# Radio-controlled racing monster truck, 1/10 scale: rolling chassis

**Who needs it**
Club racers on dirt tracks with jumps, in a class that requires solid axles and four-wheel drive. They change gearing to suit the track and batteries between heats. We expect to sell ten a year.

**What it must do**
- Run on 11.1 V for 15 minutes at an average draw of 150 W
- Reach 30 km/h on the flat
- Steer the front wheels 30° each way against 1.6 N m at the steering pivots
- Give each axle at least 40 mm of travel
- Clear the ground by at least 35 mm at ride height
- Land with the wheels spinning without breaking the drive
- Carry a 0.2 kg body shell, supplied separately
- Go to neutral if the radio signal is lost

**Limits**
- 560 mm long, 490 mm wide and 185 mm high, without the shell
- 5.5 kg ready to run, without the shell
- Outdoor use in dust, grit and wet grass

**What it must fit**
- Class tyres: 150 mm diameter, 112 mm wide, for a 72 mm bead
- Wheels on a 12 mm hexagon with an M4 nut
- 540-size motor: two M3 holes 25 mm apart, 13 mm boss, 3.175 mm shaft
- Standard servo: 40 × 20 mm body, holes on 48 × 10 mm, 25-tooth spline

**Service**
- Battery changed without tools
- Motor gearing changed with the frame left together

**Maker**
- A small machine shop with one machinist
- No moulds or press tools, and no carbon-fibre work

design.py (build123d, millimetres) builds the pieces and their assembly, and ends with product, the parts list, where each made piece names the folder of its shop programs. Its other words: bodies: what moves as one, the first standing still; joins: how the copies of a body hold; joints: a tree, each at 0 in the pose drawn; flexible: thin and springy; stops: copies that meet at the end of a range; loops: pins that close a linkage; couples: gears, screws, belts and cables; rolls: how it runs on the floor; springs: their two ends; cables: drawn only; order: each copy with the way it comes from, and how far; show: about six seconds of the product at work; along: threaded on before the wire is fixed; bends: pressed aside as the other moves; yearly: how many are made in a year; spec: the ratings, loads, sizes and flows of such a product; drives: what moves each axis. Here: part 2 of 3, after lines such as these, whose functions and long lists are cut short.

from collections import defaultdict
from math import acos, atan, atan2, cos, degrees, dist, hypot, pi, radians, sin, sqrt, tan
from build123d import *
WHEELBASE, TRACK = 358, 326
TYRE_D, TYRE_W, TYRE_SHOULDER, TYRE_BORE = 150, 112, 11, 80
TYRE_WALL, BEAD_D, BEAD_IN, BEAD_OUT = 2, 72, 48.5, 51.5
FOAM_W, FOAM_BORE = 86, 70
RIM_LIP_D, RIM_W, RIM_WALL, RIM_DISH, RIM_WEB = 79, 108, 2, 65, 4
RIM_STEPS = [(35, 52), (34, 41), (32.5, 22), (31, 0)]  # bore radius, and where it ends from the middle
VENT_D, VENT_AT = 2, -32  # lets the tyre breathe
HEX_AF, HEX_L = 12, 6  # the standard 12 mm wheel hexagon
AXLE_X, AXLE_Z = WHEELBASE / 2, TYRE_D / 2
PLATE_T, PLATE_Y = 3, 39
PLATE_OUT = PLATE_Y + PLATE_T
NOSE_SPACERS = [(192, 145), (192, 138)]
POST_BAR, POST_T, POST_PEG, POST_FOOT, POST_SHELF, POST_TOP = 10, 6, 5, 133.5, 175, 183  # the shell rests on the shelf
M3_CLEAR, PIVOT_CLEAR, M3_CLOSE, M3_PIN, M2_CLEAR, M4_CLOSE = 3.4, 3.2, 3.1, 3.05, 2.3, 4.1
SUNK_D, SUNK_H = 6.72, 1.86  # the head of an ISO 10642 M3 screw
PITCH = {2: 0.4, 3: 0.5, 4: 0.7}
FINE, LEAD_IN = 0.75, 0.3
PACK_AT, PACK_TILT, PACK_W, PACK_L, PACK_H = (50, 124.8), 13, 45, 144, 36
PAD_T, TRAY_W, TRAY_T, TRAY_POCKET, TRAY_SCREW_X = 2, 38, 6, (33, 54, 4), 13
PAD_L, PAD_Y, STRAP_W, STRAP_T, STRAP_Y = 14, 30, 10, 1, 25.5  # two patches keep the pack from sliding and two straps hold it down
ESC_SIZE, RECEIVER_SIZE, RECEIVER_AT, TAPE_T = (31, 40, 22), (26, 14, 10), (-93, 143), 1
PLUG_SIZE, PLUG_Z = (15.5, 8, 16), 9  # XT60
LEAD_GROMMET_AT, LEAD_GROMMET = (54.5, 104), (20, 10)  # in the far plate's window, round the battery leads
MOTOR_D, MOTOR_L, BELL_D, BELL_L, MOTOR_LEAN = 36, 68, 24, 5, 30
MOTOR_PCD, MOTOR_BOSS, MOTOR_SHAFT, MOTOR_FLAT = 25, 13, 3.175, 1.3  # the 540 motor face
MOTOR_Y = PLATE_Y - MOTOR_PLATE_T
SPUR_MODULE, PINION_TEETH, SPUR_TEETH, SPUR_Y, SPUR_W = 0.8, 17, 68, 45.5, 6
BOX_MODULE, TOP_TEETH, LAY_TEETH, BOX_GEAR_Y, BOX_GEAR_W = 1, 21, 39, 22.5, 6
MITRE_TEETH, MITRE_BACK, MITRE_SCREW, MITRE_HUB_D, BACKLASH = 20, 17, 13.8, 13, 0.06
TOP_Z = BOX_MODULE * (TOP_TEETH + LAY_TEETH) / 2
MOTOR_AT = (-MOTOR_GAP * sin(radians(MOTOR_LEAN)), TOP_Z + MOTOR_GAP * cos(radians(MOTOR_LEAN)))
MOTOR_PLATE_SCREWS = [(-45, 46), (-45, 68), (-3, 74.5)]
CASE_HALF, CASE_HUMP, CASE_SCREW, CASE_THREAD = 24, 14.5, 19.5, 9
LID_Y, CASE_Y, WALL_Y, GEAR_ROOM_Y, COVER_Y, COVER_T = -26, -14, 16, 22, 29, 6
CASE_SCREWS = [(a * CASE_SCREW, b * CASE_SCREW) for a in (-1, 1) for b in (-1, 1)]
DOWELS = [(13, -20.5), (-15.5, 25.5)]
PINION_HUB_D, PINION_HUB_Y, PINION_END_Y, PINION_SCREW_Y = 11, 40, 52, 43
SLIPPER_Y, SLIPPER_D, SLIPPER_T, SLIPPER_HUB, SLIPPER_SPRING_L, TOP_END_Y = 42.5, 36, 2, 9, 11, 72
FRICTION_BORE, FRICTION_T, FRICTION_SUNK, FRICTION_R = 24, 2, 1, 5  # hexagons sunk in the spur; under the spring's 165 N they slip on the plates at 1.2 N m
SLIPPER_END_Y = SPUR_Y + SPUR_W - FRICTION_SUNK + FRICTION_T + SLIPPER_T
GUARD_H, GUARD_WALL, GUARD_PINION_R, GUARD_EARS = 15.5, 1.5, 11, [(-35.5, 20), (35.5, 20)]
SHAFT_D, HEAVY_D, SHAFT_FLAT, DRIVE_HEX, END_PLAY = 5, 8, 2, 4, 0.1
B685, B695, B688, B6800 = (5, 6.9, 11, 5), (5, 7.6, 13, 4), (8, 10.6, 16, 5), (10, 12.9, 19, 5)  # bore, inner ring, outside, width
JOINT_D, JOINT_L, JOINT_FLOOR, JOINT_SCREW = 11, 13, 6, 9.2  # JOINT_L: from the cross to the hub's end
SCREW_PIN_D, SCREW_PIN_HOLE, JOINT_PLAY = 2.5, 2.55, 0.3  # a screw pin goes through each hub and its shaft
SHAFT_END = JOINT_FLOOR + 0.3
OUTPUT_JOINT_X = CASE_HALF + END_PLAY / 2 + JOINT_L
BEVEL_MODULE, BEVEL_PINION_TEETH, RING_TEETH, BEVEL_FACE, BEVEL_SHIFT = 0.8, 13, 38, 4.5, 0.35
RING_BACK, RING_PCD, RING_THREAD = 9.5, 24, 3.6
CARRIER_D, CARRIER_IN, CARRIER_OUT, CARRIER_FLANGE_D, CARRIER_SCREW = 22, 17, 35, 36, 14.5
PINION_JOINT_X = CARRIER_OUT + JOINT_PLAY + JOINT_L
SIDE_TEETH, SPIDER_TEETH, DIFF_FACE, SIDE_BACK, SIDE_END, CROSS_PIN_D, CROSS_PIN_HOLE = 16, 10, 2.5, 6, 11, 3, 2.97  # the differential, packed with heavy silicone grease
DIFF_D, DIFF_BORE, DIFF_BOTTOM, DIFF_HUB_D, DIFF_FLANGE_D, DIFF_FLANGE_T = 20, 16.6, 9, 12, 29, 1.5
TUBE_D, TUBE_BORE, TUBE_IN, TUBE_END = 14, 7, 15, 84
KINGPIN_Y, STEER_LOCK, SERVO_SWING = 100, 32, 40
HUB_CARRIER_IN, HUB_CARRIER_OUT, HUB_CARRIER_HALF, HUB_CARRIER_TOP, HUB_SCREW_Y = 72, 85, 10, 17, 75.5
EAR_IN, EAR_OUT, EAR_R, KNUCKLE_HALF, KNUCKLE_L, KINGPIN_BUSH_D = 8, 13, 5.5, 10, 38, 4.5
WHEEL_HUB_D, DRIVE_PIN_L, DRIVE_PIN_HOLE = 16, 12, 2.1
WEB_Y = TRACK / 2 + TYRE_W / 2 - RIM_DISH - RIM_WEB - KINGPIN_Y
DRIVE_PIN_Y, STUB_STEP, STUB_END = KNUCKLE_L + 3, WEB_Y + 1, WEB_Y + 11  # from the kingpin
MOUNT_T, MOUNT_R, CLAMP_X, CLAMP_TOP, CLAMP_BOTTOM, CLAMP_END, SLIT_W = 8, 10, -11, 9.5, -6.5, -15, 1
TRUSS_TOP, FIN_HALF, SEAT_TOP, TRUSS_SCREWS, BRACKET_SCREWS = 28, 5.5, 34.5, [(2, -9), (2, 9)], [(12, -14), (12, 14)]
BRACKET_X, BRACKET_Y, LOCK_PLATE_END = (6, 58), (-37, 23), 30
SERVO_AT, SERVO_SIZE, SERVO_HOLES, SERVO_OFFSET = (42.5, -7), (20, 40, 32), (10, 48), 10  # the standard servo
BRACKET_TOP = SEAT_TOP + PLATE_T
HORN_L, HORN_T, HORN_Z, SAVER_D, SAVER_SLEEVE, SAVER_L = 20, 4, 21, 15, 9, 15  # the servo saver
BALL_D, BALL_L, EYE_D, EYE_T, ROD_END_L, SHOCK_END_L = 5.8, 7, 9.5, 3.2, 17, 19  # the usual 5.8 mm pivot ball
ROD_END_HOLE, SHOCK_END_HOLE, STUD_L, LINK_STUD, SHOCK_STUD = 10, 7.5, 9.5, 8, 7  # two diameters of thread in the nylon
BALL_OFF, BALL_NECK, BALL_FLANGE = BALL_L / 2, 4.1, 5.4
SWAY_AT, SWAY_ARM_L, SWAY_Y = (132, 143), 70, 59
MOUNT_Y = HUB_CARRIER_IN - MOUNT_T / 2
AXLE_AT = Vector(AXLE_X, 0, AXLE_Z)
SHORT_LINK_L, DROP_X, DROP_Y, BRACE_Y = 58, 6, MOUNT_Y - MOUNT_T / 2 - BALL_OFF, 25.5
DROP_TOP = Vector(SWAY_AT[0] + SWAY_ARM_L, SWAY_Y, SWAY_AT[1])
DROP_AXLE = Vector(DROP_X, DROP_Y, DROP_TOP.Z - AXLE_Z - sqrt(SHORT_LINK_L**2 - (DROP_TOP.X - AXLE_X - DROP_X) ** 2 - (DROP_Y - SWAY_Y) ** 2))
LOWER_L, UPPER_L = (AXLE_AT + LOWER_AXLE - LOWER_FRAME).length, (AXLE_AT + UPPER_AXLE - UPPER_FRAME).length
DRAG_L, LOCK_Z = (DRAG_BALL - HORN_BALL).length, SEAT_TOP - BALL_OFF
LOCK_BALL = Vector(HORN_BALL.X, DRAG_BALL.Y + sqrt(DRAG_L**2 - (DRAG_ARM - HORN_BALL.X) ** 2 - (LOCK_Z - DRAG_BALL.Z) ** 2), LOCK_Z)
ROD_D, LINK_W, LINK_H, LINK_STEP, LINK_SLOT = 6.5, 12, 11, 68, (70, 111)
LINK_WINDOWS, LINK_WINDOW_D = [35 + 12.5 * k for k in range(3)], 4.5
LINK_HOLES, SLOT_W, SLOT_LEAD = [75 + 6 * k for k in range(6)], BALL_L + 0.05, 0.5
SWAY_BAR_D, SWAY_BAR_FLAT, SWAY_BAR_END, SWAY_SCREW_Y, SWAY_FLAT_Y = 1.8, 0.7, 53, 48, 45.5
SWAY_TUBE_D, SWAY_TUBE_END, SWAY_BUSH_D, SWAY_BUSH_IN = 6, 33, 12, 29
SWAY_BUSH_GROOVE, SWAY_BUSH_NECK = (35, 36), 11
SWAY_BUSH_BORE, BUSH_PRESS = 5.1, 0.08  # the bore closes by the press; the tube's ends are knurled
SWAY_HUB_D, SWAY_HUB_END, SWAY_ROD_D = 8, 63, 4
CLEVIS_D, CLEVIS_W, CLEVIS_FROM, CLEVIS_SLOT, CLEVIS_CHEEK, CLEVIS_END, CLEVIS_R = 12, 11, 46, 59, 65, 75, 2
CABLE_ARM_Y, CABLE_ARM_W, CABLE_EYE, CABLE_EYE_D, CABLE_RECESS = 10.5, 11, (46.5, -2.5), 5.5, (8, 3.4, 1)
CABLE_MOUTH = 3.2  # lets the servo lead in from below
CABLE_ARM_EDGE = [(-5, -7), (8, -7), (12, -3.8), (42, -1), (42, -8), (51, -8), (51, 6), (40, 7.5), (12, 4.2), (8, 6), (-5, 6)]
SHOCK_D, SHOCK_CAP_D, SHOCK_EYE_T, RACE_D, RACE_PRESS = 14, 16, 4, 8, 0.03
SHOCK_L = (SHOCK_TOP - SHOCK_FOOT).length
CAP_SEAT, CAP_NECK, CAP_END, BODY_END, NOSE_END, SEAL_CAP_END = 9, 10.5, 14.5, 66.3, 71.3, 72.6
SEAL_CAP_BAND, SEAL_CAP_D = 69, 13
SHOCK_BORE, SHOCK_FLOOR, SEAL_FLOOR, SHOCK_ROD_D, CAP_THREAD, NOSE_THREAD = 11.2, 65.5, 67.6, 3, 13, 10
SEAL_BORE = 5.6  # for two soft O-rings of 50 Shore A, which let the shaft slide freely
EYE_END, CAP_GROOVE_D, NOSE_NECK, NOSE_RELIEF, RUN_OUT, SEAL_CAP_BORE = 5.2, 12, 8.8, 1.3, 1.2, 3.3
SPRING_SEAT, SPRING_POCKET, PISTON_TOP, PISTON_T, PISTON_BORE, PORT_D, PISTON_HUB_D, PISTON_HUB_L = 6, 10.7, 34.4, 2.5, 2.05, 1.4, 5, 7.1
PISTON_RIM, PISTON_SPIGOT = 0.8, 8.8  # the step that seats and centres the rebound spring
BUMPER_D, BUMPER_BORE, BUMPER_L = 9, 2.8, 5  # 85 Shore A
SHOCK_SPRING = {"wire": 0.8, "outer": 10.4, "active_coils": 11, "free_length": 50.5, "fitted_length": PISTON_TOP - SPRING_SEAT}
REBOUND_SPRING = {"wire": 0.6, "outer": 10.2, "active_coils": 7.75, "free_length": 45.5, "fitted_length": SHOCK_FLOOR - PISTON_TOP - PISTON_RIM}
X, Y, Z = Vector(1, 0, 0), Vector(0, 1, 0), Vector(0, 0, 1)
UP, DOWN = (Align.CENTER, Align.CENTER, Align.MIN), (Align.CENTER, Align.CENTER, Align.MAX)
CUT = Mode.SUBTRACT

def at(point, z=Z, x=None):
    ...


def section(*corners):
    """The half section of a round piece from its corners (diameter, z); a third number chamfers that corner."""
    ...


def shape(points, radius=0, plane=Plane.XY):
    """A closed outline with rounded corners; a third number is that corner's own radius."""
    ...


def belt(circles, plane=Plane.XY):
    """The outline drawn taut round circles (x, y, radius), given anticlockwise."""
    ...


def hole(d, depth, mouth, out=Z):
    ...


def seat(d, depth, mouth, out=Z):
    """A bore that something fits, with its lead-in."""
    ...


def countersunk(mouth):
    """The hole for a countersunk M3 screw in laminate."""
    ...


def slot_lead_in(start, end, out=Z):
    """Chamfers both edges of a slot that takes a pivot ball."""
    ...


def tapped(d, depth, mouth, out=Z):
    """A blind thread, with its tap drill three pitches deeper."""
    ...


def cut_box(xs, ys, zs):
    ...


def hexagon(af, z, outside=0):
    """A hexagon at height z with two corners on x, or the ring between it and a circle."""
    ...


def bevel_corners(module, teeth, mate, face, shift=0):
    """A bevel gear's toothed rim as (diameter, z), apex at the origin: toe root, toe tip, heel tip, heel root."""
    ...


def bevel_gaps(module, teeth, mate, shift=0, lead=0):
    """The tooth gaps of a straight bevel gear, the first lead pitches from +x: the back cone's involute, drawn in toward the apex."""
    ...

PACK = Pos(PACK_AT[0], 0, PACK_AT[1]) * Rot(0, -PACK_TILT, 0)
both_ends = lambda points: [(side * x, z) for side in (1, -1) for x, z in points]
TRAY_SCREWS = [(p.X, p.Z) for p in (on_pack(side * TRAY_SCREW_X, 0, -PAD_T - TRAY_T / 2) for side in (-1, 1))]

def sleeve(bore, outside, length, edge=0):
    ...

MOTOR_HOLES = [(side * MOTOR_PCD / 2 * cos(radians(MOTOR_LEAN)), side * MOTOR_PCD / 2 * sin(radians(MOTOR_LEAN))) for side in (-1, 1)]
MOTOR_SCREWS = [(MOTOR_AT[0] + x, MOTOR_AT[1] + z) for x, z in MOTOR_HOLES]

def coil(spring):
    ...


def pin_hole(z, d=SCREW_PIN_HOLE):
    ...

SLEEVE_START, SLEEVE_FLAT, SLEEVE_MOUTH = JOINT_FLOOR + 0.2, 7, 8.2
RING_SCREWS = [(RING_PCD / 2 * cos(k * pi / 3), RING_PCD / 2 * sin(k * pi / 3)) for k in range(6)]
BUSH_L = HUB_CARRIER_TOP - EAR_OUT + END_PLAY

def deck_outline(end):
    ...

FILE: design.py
def make_lock_plate():
    with BuildPart() as plate:
        extrude(deck_outline(LOCK_PLATE_END), PLATE_T, dir=Z)
        hole(PIVOT_CLEAR, PLATE_T, (LOCK_BALL.X, LOCK_BALL.Y, PLATE_T))
        for x, y in BRACKET_SCREWS:
            countersunk((x, y, PLATE_T))
    return plate.part


# ---------------------------------------------------------------- wheels

WHEEL_HUB_IN, PIN_SLOT = KNUCKLE_L + JOINT_PLAY, (DRIVE_PIN_L + 1, DRIVE_PIN_HOLE)


def make_wheel_hub():
    with BuildPart() as hub:
        revolve(section((HEAVY_D + 0.03, WHEEL_HUB_IN), (B688[1], WHEEL_HUB_IN), (B688[1], WHEEL_HUB_IN + 0.6), (WHEEL_HUB_D, WHEEL_HUB_IN + 0.6, 0.4), (WHEEL_HUB_D, WEB_Y, 1.5), (HEAVY_D + 0.03, WEB_Y)))
        extrude(hexagon(HEX_AF - 0.05, WEB_Y, WHEEL_HUB_D + 2), -HEX_L - 1, mode=CUT)
        with BuildSketch():
            SlotOverall(*PIN_SLOT)
        extrude(amount=DRIVE_PIN_Y + 1, mode=CUT)
    return hub.part


def make_rim():
    half, web = RIM_W / 2, WEB_Y + KINGPIN_Y - TRACK / 2
    outside = [(RIM_LIP_D, half, 0.5), (RIM_LIP_D, BEAD_OUT), (BEAD_D, BEAD_OUT), (BEAD_D, BEAD_IN), (BEAD_D + 3, BEAD_IN), (BEAD_D + 3, FOAM_W / 2), (BEAD_D, FOAM_W / 2)]
    for (r, z), (inner, _) in zip(RIM_STEPS[1:], RIM_STEPS[2:]):
        outside += [(2 * (r + RIM_WALL), z - RIM_WALL), (2 * (inner + RIM_WALL), z - RIM_WALL)]
    with BuildPart() as rim:
        revolve(section((0, half), *outside, *((c[0], -c[1], *c[2:]) for c in outside[::-1]), (0, -half)))
        for r, z in RIM_STEPS:
            hole(2 * r, half - (z or web + RIM_WEB), (0, 0, half))
            hole(2 * r, half - (z or -web), (0, 0, -half), -Z)
        with Locations((0, 0, web)):
            Cylinder(10, HEX_L, align=DOWN)
        extrude(hexagon(HEX_AF + 0.2, web), -HEX_L, mode=CUT)
        Hole(SHAFT_D / 2 + 0.15)
        hole(VENT_D, 4 * RIM_WALL, (BEAD_D / 2, 0, VENT_AT), X)
    return rim.part


def tyre_section(inset, bore):
    with BuildSketch(Plane.XZ) as sketch:
        with Locations((bore / 2, 0)):
            Rectangle((TYRE_D - bore) / 2 - inset, TYRE_W - 2 * inset, align=(Align.MIN, Align.CENTER))
        fillet(sketch.vertices().group_by(Axis.X)[-1], TYRE_SHOULDER - inset)
    return sketch.sketch


def make_tyre():
    with BuildPart() as tyre:
        revolve(tyre_section(0, BEAD_D))
        revolve(tyre_section(TYRE_WALL, TYRE_BORE + 2 * TYRE_WALL), mode=CUT)
        Cylinder(TYRE_BORE / 2 + TYRE_WALL, 2 * BEAD_IN, mode=CUT)
        for side in (-1, 1):
            hole(TYRE_BORE, TYRE_W / 2 - BEAD_OUT, (0, 0, side * TYRE_W / 2), Z * side)
    return tyre.part


def make_tyre_foam():
    return sleeve(FOAM_BORE, TYRE_D - 2 * TYRE_WALL, FOAM_W)


# ---------------------------------------------------------------- links, each from its first ball's centre

STUD_RELIEF, STUD_NECK = 2 * PITCH[4], 4 - 1.5 * PITCH[4]


def rod(length):
    """A round link with an M4 stud and a thread relief at each end."""
    tip, relief = ROD_END_L - STUD_L, ROD_END_L - STUD_RELIEF
    end = [(0, tip), (4, tip, 0.4), (4, relief), (STUD_NECK, relief), (STUD_NECK, ROD_END_L), (ROD_D, ROD_END_L, 0.2)]
    with BuildPart() as link:
        revolve(section(*end, *((c[0], length - c[1], *c[2:]) for c in end[::-1])))
    return link.part


def make_upper_link():
    return rod(UPPER_L)


def make_short_link():
    return rod(SHORT_LINK_L)


def make_tie_rod():
    return rod(2 * KINGPIN_Y)


def make_drag_link():
    return rod(DRAG_L)


LINK_START, LINK_END, LINK_TIP, LINK_TAPER = ROD_END_L, LOWER_L - ROD_END_L, 3.5, 11
tapered = lambda half: [(LINK_START, LINK_TIP), (LINK_START + LINK_TAPER, half), (LINK_END - LINK_TAPER, half), (LINK_END, LINK_TIP)]
LINK_BELLY = tapered(LINK_H / 2)
LINK_MOUTH = [(x, 0, LINK_TIP) for x in (LINK_HOLES[0] + 2, LINK_HOLES[-1] + 1)]
LINK_BACK = LINK_BELLY[:2] + [(LINK_STEP - 2, LINK_H / 2), (LINK_STEP + 4, LINK_TIP), (LINK_END, LINK_TIP)]


def make_lower_link():
    high, wide = LINK_H / 2, LINK_W / 2
    with BuildPart() as link:
        extrude(shape([(x, -y) for x, y in tapered(wide)] + tapered(wide)[::-1]), high, both=True)
        extrude(shape([(x, -z) for x, z in LINK_BELLY] + LINK_BACK[::-1], 0, Plane.XZ), wide, both=True, mode=Mode.INTERSECT)
        with BuildSketch():
            with Locations((sum(LINK_SLOT) / 2, 0)):
                RectangleRounded(LINK_SLOT[1] - LINK_SLOT[0], SLOT_W, 2.2)
        extrude(amount=high, both=True, mode=CUT)
        slot_lead_in(*LINK_MOUTH)
        for x in LINK_WINDOWS:
            hole(LINK_WINDOW_D, LINK_H, (x, 0, high))
            hole(LINK_WINDOW_D, LINK_W, (x, wide, 0), Y)
        for x in LINK_HOLES:
            hole(M3_CLOSE, LINK_W, (x, wide, 0), Y)
        tapped(4, LINK_STUD + 1.5, (LINK_START, 0, 0), -X)
        hole(4, LINK_END - LINK_SLOT[1] + 1, (LINK_END, 0, 0), X)
    return link.part


# ---------------------------------------------------------------- sway bars: z is the distance from the truck's middle

def make_sway_bar():
    with BuildPart() as bar:
        Cylinder(SWAY_BAR_D / 2, 2 * SWAY_BAR_END)
        for side in (-1, 1):
            cut_box((SWAY_BAR_FLAT, 2), (-2, 2), (side * SWAY_FLAT_Y, side * SWAY_BAR_END))
    return bar.part


def make_sway_tube():
    return sleeve(SWAY_TUBE_D - 2, SWAY_TUBE_D, 2 * SWAY_TUBE_END)


def make_sway_bush():
    with BuildPart() as bush:
        revolve(section((SWAY_TUBE_D - BUSH_PRESS, SWAY_BUSH_IN, 0.3), (SWAY_TUBE_D + 1.5, SWAY_BUSH_IN), (SWAY_BUSH_D, SWAY_BUSH_IN + 3.5), (SWAY_BUSH_D, PLATE_Y), (SWAY_HUB_D + BUSH_PRESS, PLATE_Y), (SWAY_HUB_D + BUSH_PRESS, PLATE_OUT, 0.3),
                        (SWAY_BUSH_BORE, PLATE_OUT), (SWAY_BUSH_BORE, SWAY_TUBE_END), (SWAY_TUBE_D - BUSH_PRESS, SWAY_TUBE_END)))
        revolve(section(*((SWAY_BUSH_NECK, z) for z in SWAY_BUSH_GROOVE), *((SWAY_BUSH_D, z) for z in SWAY_BUSH_GROOVE[::-1])), mode=CUT)
    return bush.part


SWAY_HUB_IN = SWAY_TUBE_END + 1


def make_sway_hub():
    shoulder = PLATE_OUT + END_PLAY
    with BuildPart() as hub:
        revolve(section((0, SWAY_HUB_IN), (SHAFT_D - 0.08, SWAY_HUB_IN, 0.3), (SHAFT_D - 0.08, shoulder), (SWAY_HUB_D, shoulder), (SWAY_HUB_D, SWAY_HUB_END, 0.5), (0, SWAY_HUB_END)))
        hole(SWAY_BAR_D + 0.05, SWAY_BAR_END + 0.5 - SWAY_HUB_IN, (0, 0, SWAY_HUB_IN), -Z)
        tapped(3, SWAY_HUB_D / 2 - 0.4, (SWAY_HUB_D / 2, 0, SWAY_SCREW_Y), X)
        hole(SWAY_ROD_D, SWAY_HUB_D, (SWAY_HUB_D / 2, 0, SWAY_Y), X)
    return hub.part


SWAY_STUD, SWAY_ROOT, SWAY_NECK = 6, 3.4, 2.25  # both threads go in with thread lock


def make_sway_arm():
    relief, tip = CLEVIS_FROM + 2 * PITCH[3], CLEVIS_FROM + SWAY_STUD
    with BuildPart() as arm:
        revolve(section((0, -SWAY_ROOT), (SWAY_ROD_D, -SWAY_ROOT, 0.4), (SWAY_ROD_D, CLEVIS_FROM, 0.2), (SWAY_NECK, CLEVIS_FROM), (SWAY_NECK, relief), (3, relief), (3, tip, 0.4), (0, tip)))
    return arm.part


CLEVIS_MOUTH = [(side * CLEVIS_D, 0, CLEVIS_END) for side in (-1, 1)]


def make_sway_clevis():
    with BuildPart() as clevis:
        revolve(section((0, CLEVIS_FROM), (CLEVIS_D, CLEVIS_FROM, 1.5), (CLEVIS_D, CLEVIS_END), (0, CLEVIS_END)))
        fillet(clevis.edges().filter_by(GeomType.CIRCLE).sort_by(Axis.Z)[-1], CLEVIS_R)
        cut_box((-7, 7), (-SLOT_W / 2, SLOT_W / 2), (CLEVIS_SLOT, CLEVIS_END))
        slot_lead_in(*CLEVIS_MOUTH)
        for side in (-1, 1):
            cut_box((-7, 7), (side * CLEVIS_W / 2, side * 7), (CLEVIS_CHEEK, CLEVIS_END))
        hole(M3_CLOSE, CLEVIS_W, (0, CLEVIS_W / 2, SWAY_ARM_L), Y)
        tapped(3, SWAY_STUD + 1, (0, 0, CLEVIS_FROM), -Z)
    return clevis.part


def make_cable_arm():
    with BuildPart() as arm:
        extrude(shape(CABLE_ARM_EDGE, 2.2), CABLE_ARM_W / 2, both=True)
        Hole(SWAY_TUBE_D / 2 + 0.025)
        with Locations(CABLE_EYE):
            Hole(CABLE_EYE_D / 2)
            Box(CABLE_MOUTH, 2 * CABLE_EYE_D, CABLE_ARM_W, align=(Align.CENTER, Align.MAX, Align.CENTER), mode=CUT)
        with BuildSketch(at((0, CABLE_ARM_EDGE[-1][1] - CABLE_RECESS[2], 0), Y, X)):
            SlotOverall(*CABLE_RECESS[:2])
        extrude(amount=CABLE_ARM_W, mode=CUT)
        hole(3, 5, (0, -7, 0), -Y)
    return arm.part


# ---------------------------------------------------------------- shocks: z runs down from the top ball

def make_shock_cap():
    with BuildPart() as cap:
        revolve(section((0, -5.5), (4.5, -5.5), (9.2, -3.2), (11.6, 0), (SHOCK_CAP_D, CAP_SEAT - 2), (SHOCK_CAP_D, CAP_SEAT), (CAP_GROOVE_D, CAP_SEAT), (CAP_GROOVE_D, CAP_NECK),
                        (CAP_THREAD, CAP_NECK), (CAP_THREAD, CAP_END, 0.4), (0, CAP_END)))
        hole(SPRING_POCKET, CAP_END - SPRING_SEAT, (0, 0, CAP_END))
        for side in (-1, 1):
            cut_box((-9, 9), (side * SHOCK_EYE_T / 2, side * 9), (-6, EYE_END))
        seat(RACE_D - RACE_PRESS, SHOCK_EYE_T, (0, SHOCK_EYE_T / 2, 0), Y)
    return cap.part


def make_shock_body():
    neck, guide, mouth, core, run_out = NOSE_NECK, SHOCK_ROD_D + 0.1, CAP_GROOVE_D + 1.6, CAP_THREAD - FINE, CAP_END + 2 * RUN_OUT
    with BuildPart() as body:
        revolve(section((mouth, CAP_SEAT, 0.2), (SHOCK_CAP_D, CAP_SEAT, 0.3), (SHOCK_CAP_D, 17, 0.6), (SHOCK_D, 17), (SHOCK_D, BODY_END, 0.3), (neck, BODY_END), (neck, BODY_END + NOSE_RELIEF),
                        (NOSE_THREAD, BODY_END + NOSE_RELIEF), (NOSE_THREAD, NOSE_END - NOSE_RELIEF, 0.4), (neck, NOSE_END - NOSE_RELIEF), (neck, NOSE_END, 0.2), (SEAL_BORE, NOSE_END), (SEAL_BORE, SEAL_FLOOR), (guide, SEAL_FLOOR),
                        (guide, SHOCK_FLOOR), (SHOCK_BORE, SHOCK_FLOOR), (SHOCK_BORE, run_out), (core, run_out), (core, CAP_END + RUN_OUT),
                        (CAP_THREAD, CAP_END + RUN_OUT), (CAP_THREAD, CAP_NECK), (mouth, CAP_NECK)))
    return body.part


def make_seal_cap():
    with BuildPart() as cap:
        revolve(section((NOSE_THREAD, BODY_END), (SHOCK_D, BODY_END, 0.3), (SHOCK_D, SEAL_CAP_BAND), (SEAL_CAP_D, SEAL_CAP_BAND), (SEAL_CAP_D, SEAL_CAP_END, 1), (SEAL_CAP_BORE, SEAL_CAP_END),
                        (SEAL_CAP_BORE, NOSE_END), (NOSE_THREAD - FINE, NOSE_END), (NOSE_THREAD - FINE, NOSE_END - RUN_OUT), (NOSE_THREAD, NOSE_END - RUN_OUT)))
    return cap.part


SHOCK_ROD_TOP, SHOCK_ROD_END = PISTON_TOP - 2.5, SHOCK_L - SHOCK_END_L + SHOCK_STUD


def make_shock_shaft():
    with BuildPart() as shaft:
        revolve(section((0, SHOCK_ROD_TOP), (2, SHOCK_ROD_TOP, 0.25), (2, PISTON_TOP + PISTON_T), (SHOCK_ROD_D, PISTON_TOP + PISTON_T), (SHOCK_ROD_D, SHOCK_ROD_END, 0.3), (0, SHOCK_ROD_END)))
    return shaft.part


PISTON_PORTS = [(-3.3, 0), (3.3, 0)]


def make_shock_piston():
    """Its hub ends the droop before the rebound spring closes."""
    rim, way, end = SHOCK_BORE - 0.1, SHOCK_ROD_D + 0.1, PISTON_T + PISTON_HUB_L
    with BuildPart() as piston:
        revolve(section((PISTON_BORE, 0), (rim, 0, 0.1), (rim, PISTON_RIM, 0.1), (PISTON_SPIGOT, PISTON_RIM), (PISTON_SPIGOT, PISTON_T),
                        (PISTON_HUB_D, PISTON_T), (PISTON_HUB_D, end), (way, end), (way, PISTON_T), (PISTON_BORE, PISTON_T)))
        with Locations(*PISTON_PORTS):
            Hole(PORT_D / 2)
    return piston.part


def make_shock_spring():
    return coil(SHOCK_SPRING)


def make_rebound_spring():
    return coil(REBOUND_SPRING)


def make_bumper():
    return sleeve(BUMPER_BORE, BUMPER_D, BUMPER_L)


# ---------------------------------------------------------------- bought parts

def make_screw(length, d=3, head=(5.7, 1.65), key=2, button=True):
    crown = [(head[0], 0.25), (head[0] * 0.8, 1.1), (head[0] * 0.48, head[1])] if button else [(head[0], head[1], 0.2)]
    with BuildPart() as screw:
        revolve(section((0, -length), (d, -length, 0.12 * d), (d, 0), (head[0], 0), *crown, (0, head[1])))
        extrude(hexagon(key, head[1]), -0.6 * head[1], mode=CUT)
    return screw.part


def make_sunk_screw(length):
    with BuildPart() as screw:
        revolve(section((0, -length), (3, -length, 0.36), (3, -SUNK_H), (SUNK_D, 0), (0, 0)))
        extrude(hexagon(2, 0), -1.1, mode=CUT)
    return screw.part


def make_set_screw(d, length):
    with BuildPart() as screw:
        revolve(section((0, -length), (d, -length, 0.12 * d), (d, 0), (0, 0)))
        extrude(hexagon(d / 2, 0), -0.39 * length, mode=CUT)
    return screw.part


SCREW_PIN_THREAD, MITRE_PIN_THREAD = (JOINT_D - SHAFT_D) / 2, (MITRE_HUB_D - HEAVY_D) / 2


def make_screw_pin(length, threaded):
    with BuildPart() as pin:
        revolve(section((0, -length), (SCREW_PIN_D, -length, 0.3), (SCREW_PIN_D, -threaded), (3, -threaded), (3, 0, 0.3), (0, 0)))
        extrude(hexagon(1.5, 0), -1.8, mode=CUT)
    return pin.part


def make_nut(d, af, height, collar=0):
    with BuildPart() as nut:
        extrude(hexagon(af, 0), height)
        if collar:
            revolve(section((0, height), (af - 0.3, height), (af - 0.3, collar, 0.4), (0, collar)))
        Hole(d / 2)
    return nut.part


def make_pin(d, length):
    with BuildPart() as pin:
        revolve(section((0, 0), (d, 0, d / 10), (d, length, d / 10), (0, length)))
    return pin.part


def make_grommet():
    half = CABLE_ARM_W / 2
    with BuildPart() as grommet:
        revolve(section((3.6, -half - 1), (7, -half - 1, 0.3), (7, -half), (CABLE_EYE_D + 0.1, -half), (CABLE_EYE_D + 0.1, half), (3.6, half)))
        cut_box((-0.1, 0.1), (0, half), (-half - 1, half))
    return grommet.part


def make_lead_grommet():
    long, high = LEAD_GROMMET
    with BuildPart() as grommet:
        for more, start, length in ((0.1, 0, PLATE_T), (2.4, -1, 1), (2.4, PLATE_T, 1)):
            with BuildSketch(Plane.XY.offset(start)):
                SlotOverall(long + more, high + more)
                SlotOverall(long - 3, high - 3, mode=CUT)
            extrude(amount=length)
    return grommet.part


def make_o_ring(bore, cord):
    with BuildPart() as ring:
        Torus((bore + cord) / 2, cord / 2)
    return ring.part


def make_inner_ring(size):
    return sleeve(size[0], size[1], size[3])


def make_outer_ring(size):
    _, inner, outer, width = size
    with BuildPart() as ring:
        revolve(section((inner + 0.1, 0.3), (outer - 1.6, 0.3), (outer - 1.6, 0), (outer, 0), (outer, width), (outer - 1.6, width), (outer - 1.6, width - 0.3), (inner + 0.1, width - 0.3)))
    return ring.part


def make_pivot_ball():
    with BuildPart() as ball:
        Sphere(BALL_D / 2)
        flare = [(BALL_NECK, 2.1), (BALL_NECK + 0.5, 2.8), (BALL_FLANGE, BALL_OFF - LEAD_IN), (BALL_FLANGE - 2 * LEAD_IN, BALL_OFF), (0, BALL_OFF)]
        revolve(section(*flare, *((d, -z) for d, z in flare[::-1])))
        Hole(3.05 / 2)
    return ball.part


def ball_socket():
    Sphere(BALL_D / 2 + 0.03, mode=CUT)
    for side in (-1, 1):
        revolve(section((0, 0), (4.2, 0), (9, side * 4), (0, side * 4)), mode=CUT)


def make_rod_end(length=ROD_END_L, thread=4, d=ROD_D, depth=ROD_END_HOLE, collar=0):
    """A web runs from the eye along the shank; a shock's end has a collar for its bumper."""
    with BuildPart() as end:
        Cylinder(EYE_D / 2, EYE_T)
        extrude(shape([(0, -EYE_D / 2 + 0.8), (length, -d / 2 + 0.6), (length, d / 2 - 0.6), (0, EYE_D / 2 - 0.8)]), EYE_T / 2, both=True)
        with BuildSketch():
            Polygon((3.5, 0), (length, 0), (length, d / 2), (length - depth + 1, d / 2 - 0.2), (3.5, EYE_T / 2 - 0.1), align=None)
            if collar:
                Polygon((length - 2.5, 0), (length, 0), (length, collar / 2), (length - 1, collar / 2), (length - 2.5, d / 2), align=None)
        revolve(axis=Axis.X)
        ball_socket()
        hole(thread, depth, (length, 0, 0), X)
    return end.part


def make_ball_race():
    with BuildPart() as race:
        Cylinder(RACE_D / 2, EYE_T)
        ball_socket()
    return race.part


def make_joint_yoke():
    """Half a universal joint, with its ears on y and the thread for its screw pin on +x."""
    with BuildPart() as yoke:
        revolve(section((0, -2.5), (JOINT_D, -2.5), (JOINT_D, JOINT_L - 0.5, 0.3), (B685[1], JOINT_L - 0.5), (B685[1], JOINT_L), (0, JOINT_L)))
        with BuildSketch(Plane.XZ):
            Rectangle(12, 2 * (JOINT_FLOOR - 0.5))
            with Locations((0, 3)):
                SlotCenterToCenter(6, 4.2, rotation=90, mode=CUT)
        extrude(amount=6, both=True, mode=CUT)
        cut_box((-6, 6), (-3.85, 3.85), (-3, JOINT_FLOOR - 0.5))
        hole(2.26, 12, (0, 6, 0), Y)
        hole(SHAFT_D, JOINT_L - JOINT_FLOOR, (0, 0, JOINT_L))
        hole(3, JOINT_D / 2, (JOINT_D / 2, 0, JOINT_SCREW), X)
        hole(SCREW_PIN_HOLE, JOINT_D, (JOINT_D / 2, 0, JOINT_SCREW), X)
    return yoke.part


def make_joint_cross():
    with BuildPart() as cross:
        Box(4, 4, 4)
        for turn in ((90, 0, 0), (0, 90, 0)):
            Cylinder(2.2 / 2, JOINT_D - 0.4, rotation=turn)
            Cylinder(3.2 / 2, 7.6, rotation=turn)
    return cross.part


def make_mitre_gear():
    rim, hub_end = bevel_corners(BOX_MODULE, MITRE_TEETH, MITRE_TEETH, 4), MITRE_BACK - 0.5
    with BuildPart() as gear:
        revolve(section((HEAVY_D, rim[0][1], 0.3), *rim, (MITRE_HUB_D, rim[3][1]), (MITRE_HUB_D, hub_end, 0.3), (B688[1], hub_end), (B688[1], MITRE_BACK), (HEAVY_D, MITRE_BACK)))
        add(bevel_gaps(BOX_MODULE, MITRE_TEETH, MITRE_TEETH, lead=0.25), mode=CUT)
        hole(3, MITRE_HUB_D / 2, (MITRE_HUB_D / 2, 0, MITRE_SCREW), X)
        hole(SCREW_PIN_HOLE, MITRE_HUB_D, (MITRE_HUB_D / 2, 0, MITRE_SCREW), X)
    return gear.part


def make_bevel_pinion():
    rim = bevel_corners(BEVEL_MODULE, BEVEL_PINION_TEETH, RING_TEETH, BEVEL_FACE, BEVEL_SHIFT)
    journal_end, end = CARRIER_IN + B6800[3], PINION_JOINT_X - SHAFT_END
    with BuildPart() as gear:
        revolve(section((0, rim[0][1]), *rim, (0, rim[3][1])))
        add(bevel_gaps(BEVEL_MODULE, BEVEL_PINION_TEETH, RING_TEETH, BEVEL_SHIFT), mode=CUT)
        revolve(section((0, rim[3][1]), rim[3], (12, CARRIER_IN - 0.5), (12, CARRIER_IN), (B6800[0], CARRIER_IN), (B6800[0], journal_end, 0.3), (SHAFT_D, journal_end), (SHAFT_D, end, 0.3), (0, end)))
        pin_hole(PINION_JOINT_X - JOINT_SCREW)
    return gear.part


def make_ring_gear():
    rim = bevel_corners(BEVEL_MODULE, RING_TEETH, BEVEL_PINION_TEETH, BEVEL_FACE, -BEVEL_SHIFT)
    with BuildPart() as gear:
        revolve(section((DIFF_D, rim[0][1]), *rim, (rim[3][0], RING_BACK, 0.2), (DIFF_D, RING_BACK, 0.3)))
        add(bevel_gaps(BEVEL_MODULE, RING_TEETH, BEVEL_PINION_TEETH, -BEVEL_SHIFT, lead=0.5), mode=CUT)
        for x, y in RING_SCREWS:
            hole(2, RING_THREAD, (x, y, RING_BACK))
    return gear.part


def make_side_gear():
    rim, hub = bevel_corners(BEVEL_MODULE, SIDE_TEETH, SPIDER_TEETH, DIFF_FACE, -BEVEL_SHIFT), HEAVY_D - 0.05
    with BuildPart() as gear:
        revolve(section((0, rim[0][1]), *rim, (rim[3][0], SIDE_BACK, 0.2), (hub, SIDE_BACK), (hub, SIDE_END, 0.3), (0, SIDE_END)))
        add(bevel_gaps(BEVEL_MODULE, SIDE_TEETH, SPIDER_TEETH, -BEVEL_SHIFT), mode=CUT)
        extrude(hexagon(DRIVE_HEX + 0.05, 0), SIDE_END, mode=CUT)
    return gear.part


def make_spider_gear():
    rim = bevel_corners(BEVEL_MODULE, SPIDER_TEETH, SIDE_TEETH, DIFF_FACE, BEVEL_SHIFT)
    with BuildPart() as gear:
        revolve(section((0, rim[0][1]), *rim, (rim[3][0], DIFF_BORE / 2), (0, DIFF_BORE / 2)))
        Sphere(DIFF_BORE / 2 - 0.05, mode=Mode.INTERSECT)
        add(bevel_gaps(BEVEL_MODULE, SPIDER_TEETH, SIDE_TEETH, BEVEL_SHIFT, lead=0.5), mode=CUT)
        Hole(CROSS_PIN_D / 2 + 0.025, DIFF_BORE)
    return gear.part


TAB_Y, TAB_ANGLES, TAB_R, BULLET = -29.2, (0, 20, 40), 20, (4, 6, 5, 7)  # 4 mm bullet plugs: the pin and its sleeve
SENSOR_Y, SENSOR_R, SENSOR_PLUG = -34.5, 11, (9, 8, 3.4)  # the six-pin sensor plug


def make_motor_stator():
    back = MOTOR_Y - MOTOR_L
    with BuildPart() as motor:
        revolve(section((0, back - BELL_L), (BELL_D, back - BELL_L, 0.6), (BELL_D, back), (MOTOR_D, back, 0.4), (MOTOR_D, MOTOR_Y, 0.4), (MOTOR_BOSS, MOTOR_Y), (MOTOR_BOSS, MOTOR_Y + 2.5, 0.3),
                        (MOTOR_SHAFT + 0.06, MOTOR_Y + 2.5), (MOTOR_SHAFT + 0.06, MOTOR_Y - 9), (18, MOTOR_Y - 9), (18, back + 9), (MOTOR_SHAFT + 0.06, back + 9), (MOTOR_SHAFT + 0.06, back), (0, back)))
        for x, y in MOTOR_HOLES:
            hole(3, 6, (x, -y, MOTOR_Y))
        with Locations(*(Rot(0, 0, angle) * at((TAB_R, 0, TAB_Y), X) for angle in TAB_ANGLES)):
            Cylinder(BULLET[2] / 2, 3, align=DOWN)
            Cylinder(BULLET[0] / 2 - 0.01, BULLET[1] + 0.5, align=DOWN, mode=CUT)
        with Locations((0, SENSOR_R, SENSOR_Y)):
            Box(SENSOR_PLUG[0] - 0.04, SENSOR_PLUG[1], SENSOR_PLUG[2] - 0.04, mode=CUT)
    return motor.part


def make_bullet_plug():
    pin, pin_l, grip, grip_l = BULLET
    with BuildPart() as plug:
        revolve(section((0, -pin_l), (pin, -pin_l, 0.6), (pin, 0), (grip, 0), (grip, grip_l, 0.5), (0, grip_l)))
    return plug.part


def make_motor_rotor():
    back = MOTOR_Y - MOTOR_L
    with BuildPart() as rotor:
        revolve(section((0, back + 1), (MOTOR_SHAFT, back + 1), (MOTOR_SHAFT, back + 9.1), (17, back + 9.1), (17, MOTOR_Y - 9.1), (MOTOR_SHAFT, MOTOR_Y - 9.1), (MOTOR_SHAFT, PINION_END_Y, 0.3), (0, PINION_END_Y)))
        cut_box((MOTOR_FLAT, 2), (-2, 2), (PINION_HUB_Y - 0.5, PINION_END_Y))
    return rotor.part


SERVO_NOSE, SERVO_EAR_T, SPLINE_L = 10, 2.5, 4  # from the ears to the foot of the spline


def spline(play, z):
    """The 25-tooth servo spline."""
    return shape([((2.95 - 0.3 * (k % 2) + play) * cos(k * pi / 25), (2.95 - 0.3 * (k % 2) + play) * sin(k * pi / 25)) for k in range(50)], 0, Plane.XY.offset(z))


def make_servo_case():
    wide, long, high = SERVO_SIZE
    with BuildPart() as case:
        with BuildSketch(Plane.XY.offset(1.5 - SERVO_NOSE)):
            RectangleRounded(wide, long, 1.5)
        extrude(amount=high + SERVO_NOSE - 1.5)
        with BuildSketch():
            RectangleRounded(wide - 1.5, SERVO_HOLES[1] + 7, 1.5)
            with GridLocations(*SERVO_HOLES, 2, 2):
                Circle(3.6 / 2, mode=CUT)
        extrude(amount=SERVO_EAR_T)
        with Locations((0, -SERVO_OFFSET, -SERVO_NOSE)):
            Cylinder(6.5, 1.5, align=UP)
            Cylinder(3.03, 8, align=UP, mode=CUT)
        with Locations((0, -SERVO_OFFSET, 4 - SERVO_NOSE)):
            Cylinder(7.1, 3.1, align=UP, mode=CUT)
    return case.part


def make_servo_output():
    with BuildPart() as output:
        revolve(section((0, 0), (6, 0), (6, 4.05), (14, 4.05), (14, 7.05), (6, 7.05), (6, 7.9), (0, 7.9)))
        extrude(spline(0, 0), SPLINE_L, dir=-Z)
        hole(3, 6, (0, 0, -SPLINE_L), -Z)
    return output.part


SAVER_TOP = BRACKET_TOP - SERVO_NOSE - 0.5 - HORN_Z  # above the horn's underside
SAVER_SEAT = BRACKET_TOP - SERVO_NOSE - SPLINE_L - 2 - HORN_Z


def make_saver_hub():
    """The servo saver's fixed part: the cam above the horn, and the spring and its nut below."""
    bottom = SAVER_TOP - SAVER_L
    with BuildPart() as hub:
        revolve(section((6.2, bottom), (SAVER_D, bottom, 0.5), (SAVER_D, 0), (SAVER_SLEEVE, 0), (SAVER_SLEEVE, HORN_T), (SAVER_D, HORN_T), (SAVER_D, SAVER_TOP, 0.3),
                        (PIVOT_CLEAR, SAVER_TOP), (PIVOT_CLEAR, SAVER_SEAT), (6.2, SAVER_SEAT)))
        extrude(spline(0.02, SAVER_SEAT + 2), SPLINE_L, dir=Z, mode=CUT)
    return hub.part


def make_servo_horn():
    with BuildPart() as horn:
        extrude(belt([(0, 0, SAVER_D / 2), (-HORN_L, 0, 3.5)]), HORN_T, dir=Z)
        hole(SAVER_SLEEVE + 0.05, HORN_T, (0, 0, HORN_T))
        hole(3, HORN_T, (-HORN_L, 0, HORN_T))
    return horn.part


def plug_outline(play=0):
    wide, high = PLUG_SIZE[0] / 2 + play, PLUG_SIZE[1] / 2 + play
    return shape([(-wide, -high), (wide - 2.5, -high), (wide, -1.5), (wide, 1.5), (wide - 2.5, high), (-wide, high)])


def make_battery():
    with BuildPart() as pack:
        Box(PACK_W, PACK_L, PACK_H, align=UP)
        fillet(pack.edges(), 0.8)
        extrude(at((0, PACK_L / 2, PLUG_Z), Y, X) * plug_outline(-0.02), PLUG_SIZE[2] / 2, dir=-Y, mode=CUT)
    return pack.part


def make_battery_strap():
    wide, low = PACK_W / 2 - 0.8, -PAD_T - TRAY_T
    corners = [(TRAY_W / 2, low, 0.02), (wide, 0.8, 0.8), (wide, PACK_H - 0.8, 0.8)]
    corners += [(-x, z, r) for x, z, r in corners[::-1]]
    with BuildPart() as strap:
        for more, mode in ((STRAP_T, Mode.ADD), (0, CUT)):
            extrude(belt([(x, z, r + more) for x, z, r in corners], Plane.XZ), STRAP_W / 2, both=True, mode=mode)
    return strap.part


def make_battery_plug():
    with BuildPart() as plug:
        extrude(plug_outline(), PLUG_SIZE[2] / 2, both=True)
    return plug.part

def make_pad(wide, long, thick):
    with BuildPart() as pad:
        with BuildSketch():
            RectangleRounded(wide, long, 3)
        extrude(amount=thick)
    return pad.part


def make_speed_controller():
    wide, long, high = ESC_SIZE
    with BuildPart() as controller:
        with BuildSketch():
            RectangleRounded(wide, long, 3)
        extrude(amount=-high)
        with Locations((0, 0, -high)):
            with GridLocations(4, 1, 6, 1):
                Box(2.2, long - 10, 6, align=UP, mode=CUT)
    return controller.part


LEAD_PLUG, LEAD_Z = (8, 2.6, 14), 5  # the three-pin servo plug


def make_receiver():
    with BuildPart() as receiver:
        Box(*RECEIVER_SIZE, align=UP)
        fillet(receiver.edges().filter_by(Axis.Z), 1.5)
        for side in (-1, 1):
            with Locations((side * RECEIVER_SIZE[0] / 2, 0, LEAD_Z)):
                Box(LEAD_PLUG[2] + 4, LEAD_PLUG[0] - 0.04, LEAD_PLUG[1] - 0.04, mode=CUT)
    return receiver.part


def make_flat_plug(long, wide, high):
    with BuildPart() as plug:
        Box(long, wide, high)
    return plug.part


# ---------------------------------------------------------------- where each copy goes, what moves it, and in which order

places, bodies, joins = defaultdict(list), defaultdict(list, frame=[]), []
joints, loops, couples, stops, springs, bends, wheels = [], [], [], [], [], [], []
xyz = lambda v: [round(c, 5) for c in Vector(v)]


class Bench:
    """Pieces that are put together before they go on as one. Places and ways count in the bench's own frame."""

    def __init__(self, name, body, frame=Location()):
        self.name, self.body, self.frame, self.steps = name, body, frame, []

    def point(self, p):
        return xyz((self.frame * Pos(Vector(p))).position)

    def way(self, v):
        return xyz((Vector(self.point(v)) - self.frame.position).normalized())

    def unit(self, parts, way, travel):
        """Puts on (piece, place, body) parts in one move, and gives their names."""
        names = []
        for piece, place, body in parts:
            places[piece].append(self.frame * place)
            names.append(f"{piece}-{len(places[piece])}")
            bodies[body or self.body].append(names[-1])
        self.steps.append({"put": names, "from": self.way(way), "travel": travel} if way else {"put": names})
        return names

    def put(self, piece, place=Location(), way=None, travel=30, body=None):
        return self.unit([(piece, place, body)], way, travel)[0]

    def take(self, other, way, travel):
        self.steps += [{"group": other.name, "steps": other.steps}, {"put": ["@" + other.name], "from": self.way(way), "travel": travel}]

    def swing(self, point, axis, angle):
        """What went on last is swung into its place; the angle leads out of it."""
        self.steps[-1]["turn"] = {"at": self.point(point), "axis": self.way(axis), "angle": angle}

    def screw(self, length, head, out, body=None):
        return self.put(f"Screw M3x{length} with thread lock", at(head, out), out, length + 2, body)

    def set_screw(self, length, flat, out, body=None, travel=10):
        return self.put(f"Set screw M3x{length} with thread lock", at(Vector(flat) + out * length, out), out, travel, body)

    def screw_pin(self, centre, out, body=None):
        return self.put("Screw pin with thread lock", at(centre + out * JOINT_D / 2, out), out, JOINT_D + 1, body)

    def mitre_pin(self, centre, out, body, travel):
        return self.put("Mitre pin with thread lock", at(centre + out * MITRE_HUB_D / 2, out), out, travel, body)

    def bolt(self, length, head, out, grip, body=None):
        self.put(f"Bolt M3x{length}", at(head, out), out, length + 2, body)
        self.put("Locknut M3", at(Vector(head) - out * grip, -out), -out, length - grip + 1, body)

    def bearing(self, size, place, way, shaft, housing=None):
        return self.unit([(f"Bearing {size} inner ring", place, shaft), (f"Bearing {size} outer ring", place, housing)], way, 20)

    def universal(self, centre, axis, screw, first, cross, second):
        """A universal joint: the first yoke lies against the axis with its screw pin toward screw, the second a quarter turn on."""
        parts = [("Joint yoke", at(centre, -axis, screw), first), ("Joint cross", at(centre, axis, screw), cross), ("Joint yoke", at(centre, axis, screw.cross(axis)), second)]
        return self.unit(parts, None, 0)

    def link(self, piece, name, body, ends, way, travel):
        """A link with a rod end at each of its ends (ball centre, ball axis, the ball's body)."""
        bench, (a, *_), (b, *_) = Bench(name, body, self.frame), *ends
        along = (b - a).normalized()
        place = at(a, along.cross(Y), along) if piece == "Lower link" else at(a, along)
        bench.put(piece, place)
        for (centre, axis, owner), inward in zip(ends, (along, -along)):
            if piece == "Lower link":
                bench.put("Link stud with thread lock", at(centre + inward * (ROD_END_L - LINK_STUD), -inward), -inward, 12)
            eye = at(centre, axis - inward * axis.dot(inward), inward)
            bench.unit([("Rod end", eye, None), ("Rod end ball", at(centre, axis), owner)], -inward, 12)
        self.take(bench, way, travel)

    def joint(self, kind, on, moves, point, axis, name=None, **more):
        joints.append({"name": name or moves, "type": kind, "on": on, "moves": moves, "at": self.point(point), "axis": self.way(axis), **more})

    def loop(self, first, second, point, axis, **more):
        loops.append({"between": [first, second], "at": self.point(point), "axis": self.way(axis), **more})

    def strut(self, body, ends, **swing):
        """The two ball joints of a link."""
        (a, _, first), (b, _, second) = ends
        self.joint("ball", first, body, a, b - a, range={"tilt": BALL_SWING, "lean": BALL_SWING, "turn": BALL_SWING, **swing})
        self.loop(body, second, b, b - a, type="ball")


BALL_SWING, TRUNNION = [-24, 24], 4.6
ENDS = {"front": Rot(0, 0, 180), "rear": Location()}
FLAT = at((0, 0, AXLE_Z), -Y, X)
side_of = lambda end, side: f"{end} {'right' if (side > 0) == (end == 'rear') else 'left'}"
mirrored = lambda p, side: Vector(p.X, side * p.Y, p.Z)
in_box = lambda x, y, z: Vector(x, y, AXLE_Z + z)
spindle = lambda x, z, turn=0, y=0: at(in_box(x, y, z), Y, X) * Rot(0, 0, turn)


def pose(front=(0, 0), rear=(0, 0), steering=0, **more):
    """The truck's stance: how far the left and right shock of each axle are pushed in, and the servo's angle."""
    shocks = {f"{end} {side} shock shaft": mm for end, pair in (("front", front), ("rear", rear)) for side, mm in zip(("left", "right"), pair)}
    return {**shocks, "steering": steering, **more}


def build_gearbox():
    box = Bench("gearbox", "frame")
    case = box.put("Gear case", FLAT)
    box.bearing(688, spindle(0, 0, y=GEAR_ROOM_Y - B688[3]), Y, "layshaft")
    box.bearing(695, spindle(0, TOP_Z, y=GEAR_ROOM_Y - B695[3]), Y, "slipper")
    lay = box.put("Layshaft", spindle(0, 0, 90), Y, 30, "layshaft")
    top = box.put("Top shaft", spindle(0, TOP_Z, 90), Y, 30, "slipper")
    for z, body in ((0, "layshaft"), (TOP_Z, "slipper")):
        box.bearing(695, spindle(0, z, y=COVER_Y), Y, body)
        box.steps[-1]["travel"] = 45
    for x, z in DOWELS:
        joins.append([box.put("Dowel", at(in_box(x, COVER_Y - 4, z), Y), Y, 8), case, "press"])
    box.put("Gear cover", FLAT, Y, 45)
    driver = box.put("Mitre gear", spindle(0, 0, 90), -Y, 35, "layshaft")
    box.mitre_pin(in_box(0, MITRE_SCREW, 0), -Z, "layshaft", 32)
    box.put("Grease plug with thread lock", at(in_box(0, MITRE_SCREW, -CASE_HALF), -Z), -Z, 6)
    follower = box.put("Mitre gear", at(in_box(0, 0, 0), X, -Y), -Y, 30, "output")
    box.put("Output shaft", at(in_box(0, 0, 0), X, -Y), X, 65, "output")
    box.mitre_pin(in_box(MITRE_SCREW, 0, 0), -Y, "output", 22)
    for end, side in (("front", -1), ("rear", 1)):
        box.bearing(695, at(in_box(side * CASE_HALF, 0, 0), X * -side), X * side, "output")
        half, centre, out = Bench(f"{end} propeller sleeve", f"{end} propeller sleeve"), in_box(side * OUTPUT_JOINT_X, 0, 0), X * side
        half.universal(centre, out, -Y, "output", f"{end} inner cross", None)
        half.put("Propeller sleeve", at(centre, out, Z * side), out, 10)
        half.screw(5, centre + out * JOINT_SCREW + Z * side * SLEEVE_FLAT, Z * side)
        box.take(half, out, 10)
        box.screw_pin(centre - out * JOINT_SCREW, -Y, "output")
        box.joint("hinge", "output", f"{end} inner cross", centre, Z, range=[-25, 25])
        box.joint("hinge", f"{end} inner cross", half.body, centre, Y, range=[-25, 25])
    box.put("Gear lid", FLAT, -Y, 10)
    box.joint("hinge", "frame", "slipper", in_box(0, GEAR_ROOM_Y, TOP_Z), Y)
    box.joint("hinge", "frame", "layshaft", in_box(0, GEAR_ROOM_Y, 0), Y)
    box.joint("hinge", "frame", "output", in_box(0, 0, 0), X, after=pose())
    couples.append({"follows": "layshaft", "drive": "output", "ratio": -1, "between": [driver, follower]})
    couples.append({"follows": "slipper", "drive": "layshaft", "ratio": -LAY_TEETH / TOP_TEETH, "between": [top, lay]})
    return box


def fit_motor(truck):
    motor, mesh = Bench("motor", "frame"), 90 - MOTOR_LEAN
    motor.unit([("Motor stator", spindle(*MOTOR_AT), None), ("Motor rotor", spindle(*MOTOR_AT, mesh), "motor")], None, 0)
    motor.put("Motor plate", FLAT * Pos(0, 0, -PLATE_Y), Y, 20)
    for x, z in MOTOR_SCREWS:
        motor.screw(8, in_box(x, PLATE_Y, z), Y)
    pinion, flat = motor.put("Motor pinion", spindle(*MOTOR_AT, mesh), Y, 15, "motor"), Vector(cos(radians(mesh)), 0, -sin(radians(mesh)))
    motor.set_screw(4, in_box(MOTOR_AT[0], PINION_SCREW_Y, MOTOR_AT[1]) + flat * MOTOR_FLAT, flat, "motor")
    truck.take(motor, -Y, 100)
    for x, z in MOTOR_PLATE_SCREWS:
        truck.screw(6, in_box(x, PLATE_OUT, z), Y)
    stack = lambda piece, y, turn=90: truck.put(piece, spindle(0, TOP_Z, turn, y), Y, 32, "slipper")
    stack("Slipper plate", SLIPPER_Y)
    phase = mesh + 180 + 180 / SPUR_TEETH
    stack("Slipper pad", SLIPPER_Y + SLIPPER_T, phase)
    spur = stack("Spur gear", SPUR_Y, phase)  # moves as one with its shaft, though a shock load slips it
    stack("Slipper pad", SPUR_Y + SPUR_W - FRICTION_SUNK, phase)
    truck.put("Slipper plate", spindle(0, TOP_Z, 90, SLIPPER_END_Y) * Rot(180, 0, 0), Y, 25, "slipper")
    seats = [["slipper", xyz(in_box(0, y, TOP_Z))] for y in (SLIPPER_END_Y, SLIPPER_END_Y + SLIPPER_SPRING_L)]
    springs.append({"copy": stack("Slipper spring", SLIPPER_END_Y), "from": seats[0], "to": seats[1]})
    stack("Washer M4", SLIPPER_END_Y + SLIPPER_SPRING_L)
    stack("Locknut M4", SLIPPER_END_Y + SLIPPER_SPRING_L + 0.8)
    truck.put("Spur cover", FLAT * Pos(0, 0, -PLATE_OUT), Y, 32)
    for x, z in GUARD_EARS:
        truck.bolt(10, in_box(x, PLATE_OUT + 2, z), Y, PLATE_T + 2)
    truck.joint("hinge", "frame", "motor", in_box(MOTOR_AT[0], MOTOR_Y, MOTOR_AT[1]), Y)
    couples.append({"follows": "motor", "drive": "slipper", "ratio": -SPUR_TEETH / PINION_TEETH, "between": [pinion, spur]})


ESC_Z = -PAD_T - TRAY_T + TRAY_POCKET[2] - TAPE_T
RECEIVER = at((RECEIVER_AT[0], TAPE_T - PLATE_Y, RECEIVER_AT[1]), Y, X)
lead_socket = lambda side: RECEIVER * Pos(side * (RECEIVER_SIZE[0] / 2 - 2), 0, LEAD_Z)
tab_out = lambda angle: Vector(cos(radians(angle)), 0, -sin(radians(angle)))
tab_mouth = lambda angle: in_box(MOTOR_AT[0], TAB_Y, MOTOR_AT[1]) + tab_out(angle) * TAB_R


def build_frame():
    truck = Bench("truck", "frame")
    far, bushes = truck.put("Side plate", at((0, PLATE_OUT, 0), -Y, X)), []
    joins.append([truck.put("Lead grommet", at((LEAD_GROMMET_AT[0], PLATE_OUT, LEAD_GROMMET_AT[1]), -Y, X), Y, 8), far, "press"])
    truck.take(build_gearbox(), -Y, 40)
    for x, z in CASE_SCREWS:
        truck.screw(20, in_box(x, PLATE_OUT, z), Y)
    fit_motor(truck)
    tray = Bench("tray", "frame", PACK)
    deck = tray.put("Battery tray", Pos(0, 0, -PAD_T - TRAY_T))
    tape = tray.put("Controller tape", Pos(0, 0, ESC_Z), -Z, 8)
    joins.extend([[tape, deck, "glue"], [tray.put("Speed controller", Pos(0, 0, ESC_Z), -Z, 8), tape, "glue"]])
    truck.take(tray, -Y, 90)
    for x, z in TRAY_SCREWS:
        truck.screw(10, (x, PLATE_OUT, z), Y)
    plugs = [truck.put("Bullet plug", at(tab_mouth(angle), tab_out(angle)), tab_out(angle), 7) for angle in TAB_ANGLES]
    plugs.append(truck.put("Sensor plug", spindle(*MOTOR_AT) * Pos(0, SENSOR_R, SENSOR_Y), -Z, 6))
    joins.extend([plug, "Motor stator-1", "press"] for plug in plugs)  # plugged in by hand
    for side in (1, -1):
        truck.put("Shell post", Pos(side * NOSE_SPACERS[0][0], PLATE_OUT + POST_T / 2, 0), Y, 10)
    for x, z in both_ends(NOSE_SPACERS):
        truck.put("Cross spacer", at((x, 0, z), Y), -Y, 10)
        truck.screw(16, (x, PLATE_OUT + POST_T, z), Y)
    for end, turn in ENDS.items():
        tube = Bench(f"{end} sway tube", "frame", turn)
        centre = (SWAY_AT[0], 0, SWAY_AT[1])
        pipe = tube.put("Sway tube", at(Vector(centre) - Y * SWAY_TUBE_END, Y))
        if end == "front":
            place = at(Vector(centre) + Y * CABLE_ARM_Y, -Y, X)
            arm = tube.put("Cable arm", place, Y, 30)
            joins.append([tube.put("Grommet", place * Pos(*CABLE_EYE), Y, 14), arm, "press"])
            tube.set_screw(3, Vector(centre) + Y * CABLE_ARM_Y - Z * SWAY_TUBE_D / 2, -Z)
        for side in (-1, 1):
            bushes.append((tube.put("Sway bush", at(centre, Y * side), Y * side, 6), tube.way(Y * side)[1]))
            joins.append([bushes[-1][0], pipe, "press"])
        truck.take(tube, -Y, 10)
    near = Bench("near plate", "frame")
    plate = near.put("Side plate", at((0, -PLATE_Y, 0), -Y, X))
    tape = near.put("Receiver tape", RECEIVER * Pos(0, 0, -TAPE_T), Y, 5)
    receiver = near.put("Receiver", RECEIVER, Y, 5)
    joins.extend([[tape, plate, "glue"], [receiver, tape, "glue"]])
    truck.take(near, -Y, 20)
    joins.extend([bush, far if side > 0 else plate, "press"] for bush, side in bushes)
    for x, z in CASE_SCREWS:
        truck.screw(35, in_box(x, -PLATE_OUT, z), -Y)
    for side in (1, -1):
        truck.put("Shell post", Pos(side * NOSE_SPACERS[0][0], -PLATE_OUT - POST_T / 2, 0), -Y, 10)
    for x, z in both_ends(NOSE_SPACERS):
        truck.screw(16, (x, -PLATE_OUT - POST_T, z), -Y)
    for x, z in TRAY_SCREWS:
        truck.screw(10, (x, -PLATE_OUT, z), -Y)
    return truck


def fit_wheel_end(axle, end, side, tube):
    """Link mount, drop link, hub carrier, knuckle and shafts of one side."""
    name, out, kingpin = side_of(end, side), Y * side, Vector(0, side * KINGPIN_Y, 0)
    shaft = f"{name} half shaft"
    knuckle_body, cross, wheel = (f"{name} knuckle", f"{name} cross", f"{name} wheel") if end == "front" else (axle.body, shaft, shaft)
    mount = Bench(f"{name} link mount", axle.body, axle.frame)
    joins.append([mount.put("Link mount", at(out * MOUNT_Y, -Y, X)), tube, "clamp"])
    drop, balls = f"{name} drop link", [(mirrored(DROP_TOP - AXLE_AT, side), Y, f"{name} sway arm"), (mirrored(DROP_AXLE, side), Y, axle.body)]
    mount.link("Short link", drop, drop, balls, -out, 10)
    mount.screw(12, balls[1][0] - out * BALL_OFF, -out)
    axle.strut(drop, balls, lean=[-45, 45])
    axle.take(mount, out, 35)
    axle.screw(6, out * MOUNT_Y + X * MOUNT_R, X)
    axle.screw(16, (CLAMP_X, side * MOUNT_Y, CLAMP_TOP), Z)
    axle.bearing(685, at(out * TUBE_END, -out), out, shaft)
    carrier = axle.put("Hub carrier", at((0, 0, 0), Z * side, X), out, 15)
    for face in (X, -X):
        axle.screw(6, out * HUB_SCREW_Y + face * HUB_CARRIER_HALF, face)
    shafts = Bench(f"{name} shafts", shaft, axle.frame)
    shafts.universal(kingpin, out, X, shaft, cross, wheel)
    shafts.put("Half shaft", at((0, 0, 0), out, X), -out, 10)
    shafts.screw_pin(kingpin - out * JOINT_SCREW, X)
    stub, spindle_end = at(kingpin, out, Z * side), Bench(f"{name} stub axle", wheel, axle.frame)
    spindle_end.put("Stub axle", stub)
    spindle_end.bearing(695, at(kingpin + out * JOINT_L, out), -out, wheel, knuckle_body)
    shafts.take(spindle_end, out, 10)
    shafts.screw_pin(kingpin + out * JOINT_SCREW, Z * side, wheel)
    upright = Bench(f"{name} knuckle", knuckle_body, axle.frame)
    arm = upright.put("Knuckle" if side > 0 else "Mirrored knuckle", Pos(kingpin))
    upright.bearing(688, at(kingpin + out * KNUCKLE_L, -out), out, wheel)
    upright.take(shafts, -out, 80)
    upright.put("Drive pin", at(kingpin + out * DRIVE_PIN_Y - Z * DRIVE_PIN_L / 2, Z), Z, 12, wheel)
    upright.put("Wheel hub", stub, out, 45, wheel)
    axle.take(upright, out, 110)
    for up in (Z, -Z):
        axle.put("Kingpin bush", at(kingpin + up * EAR_OUT, up), up, 8, knuckle_body)
        axle.screw(10, kingpin + up * (EAR_OUT + BUSH_L + 1), up, knuckle_body)
    if end == "front":
        axle.joint("hinge", axle.body, knuckle_body, kingpin, Z, range=[-STEER_LOCK, STEER_LOCK])
        axle.joint("hinge", knuckle_body, wheel, kingpin + out * KNUCKLE_L, Y)
        axle.joint("hinge", shaft, cross, kingpin, Z, range=[-STEER_LOCK, STEER_LOCK])
        axle.loop(cross, wheel, kingpin + X * END_PLAY, X)
        stops.append({"joint": knuckle_body, "at": -side * STEER_LOCK, "between": [arm, carrier]})
    return knuckle_body, wheel
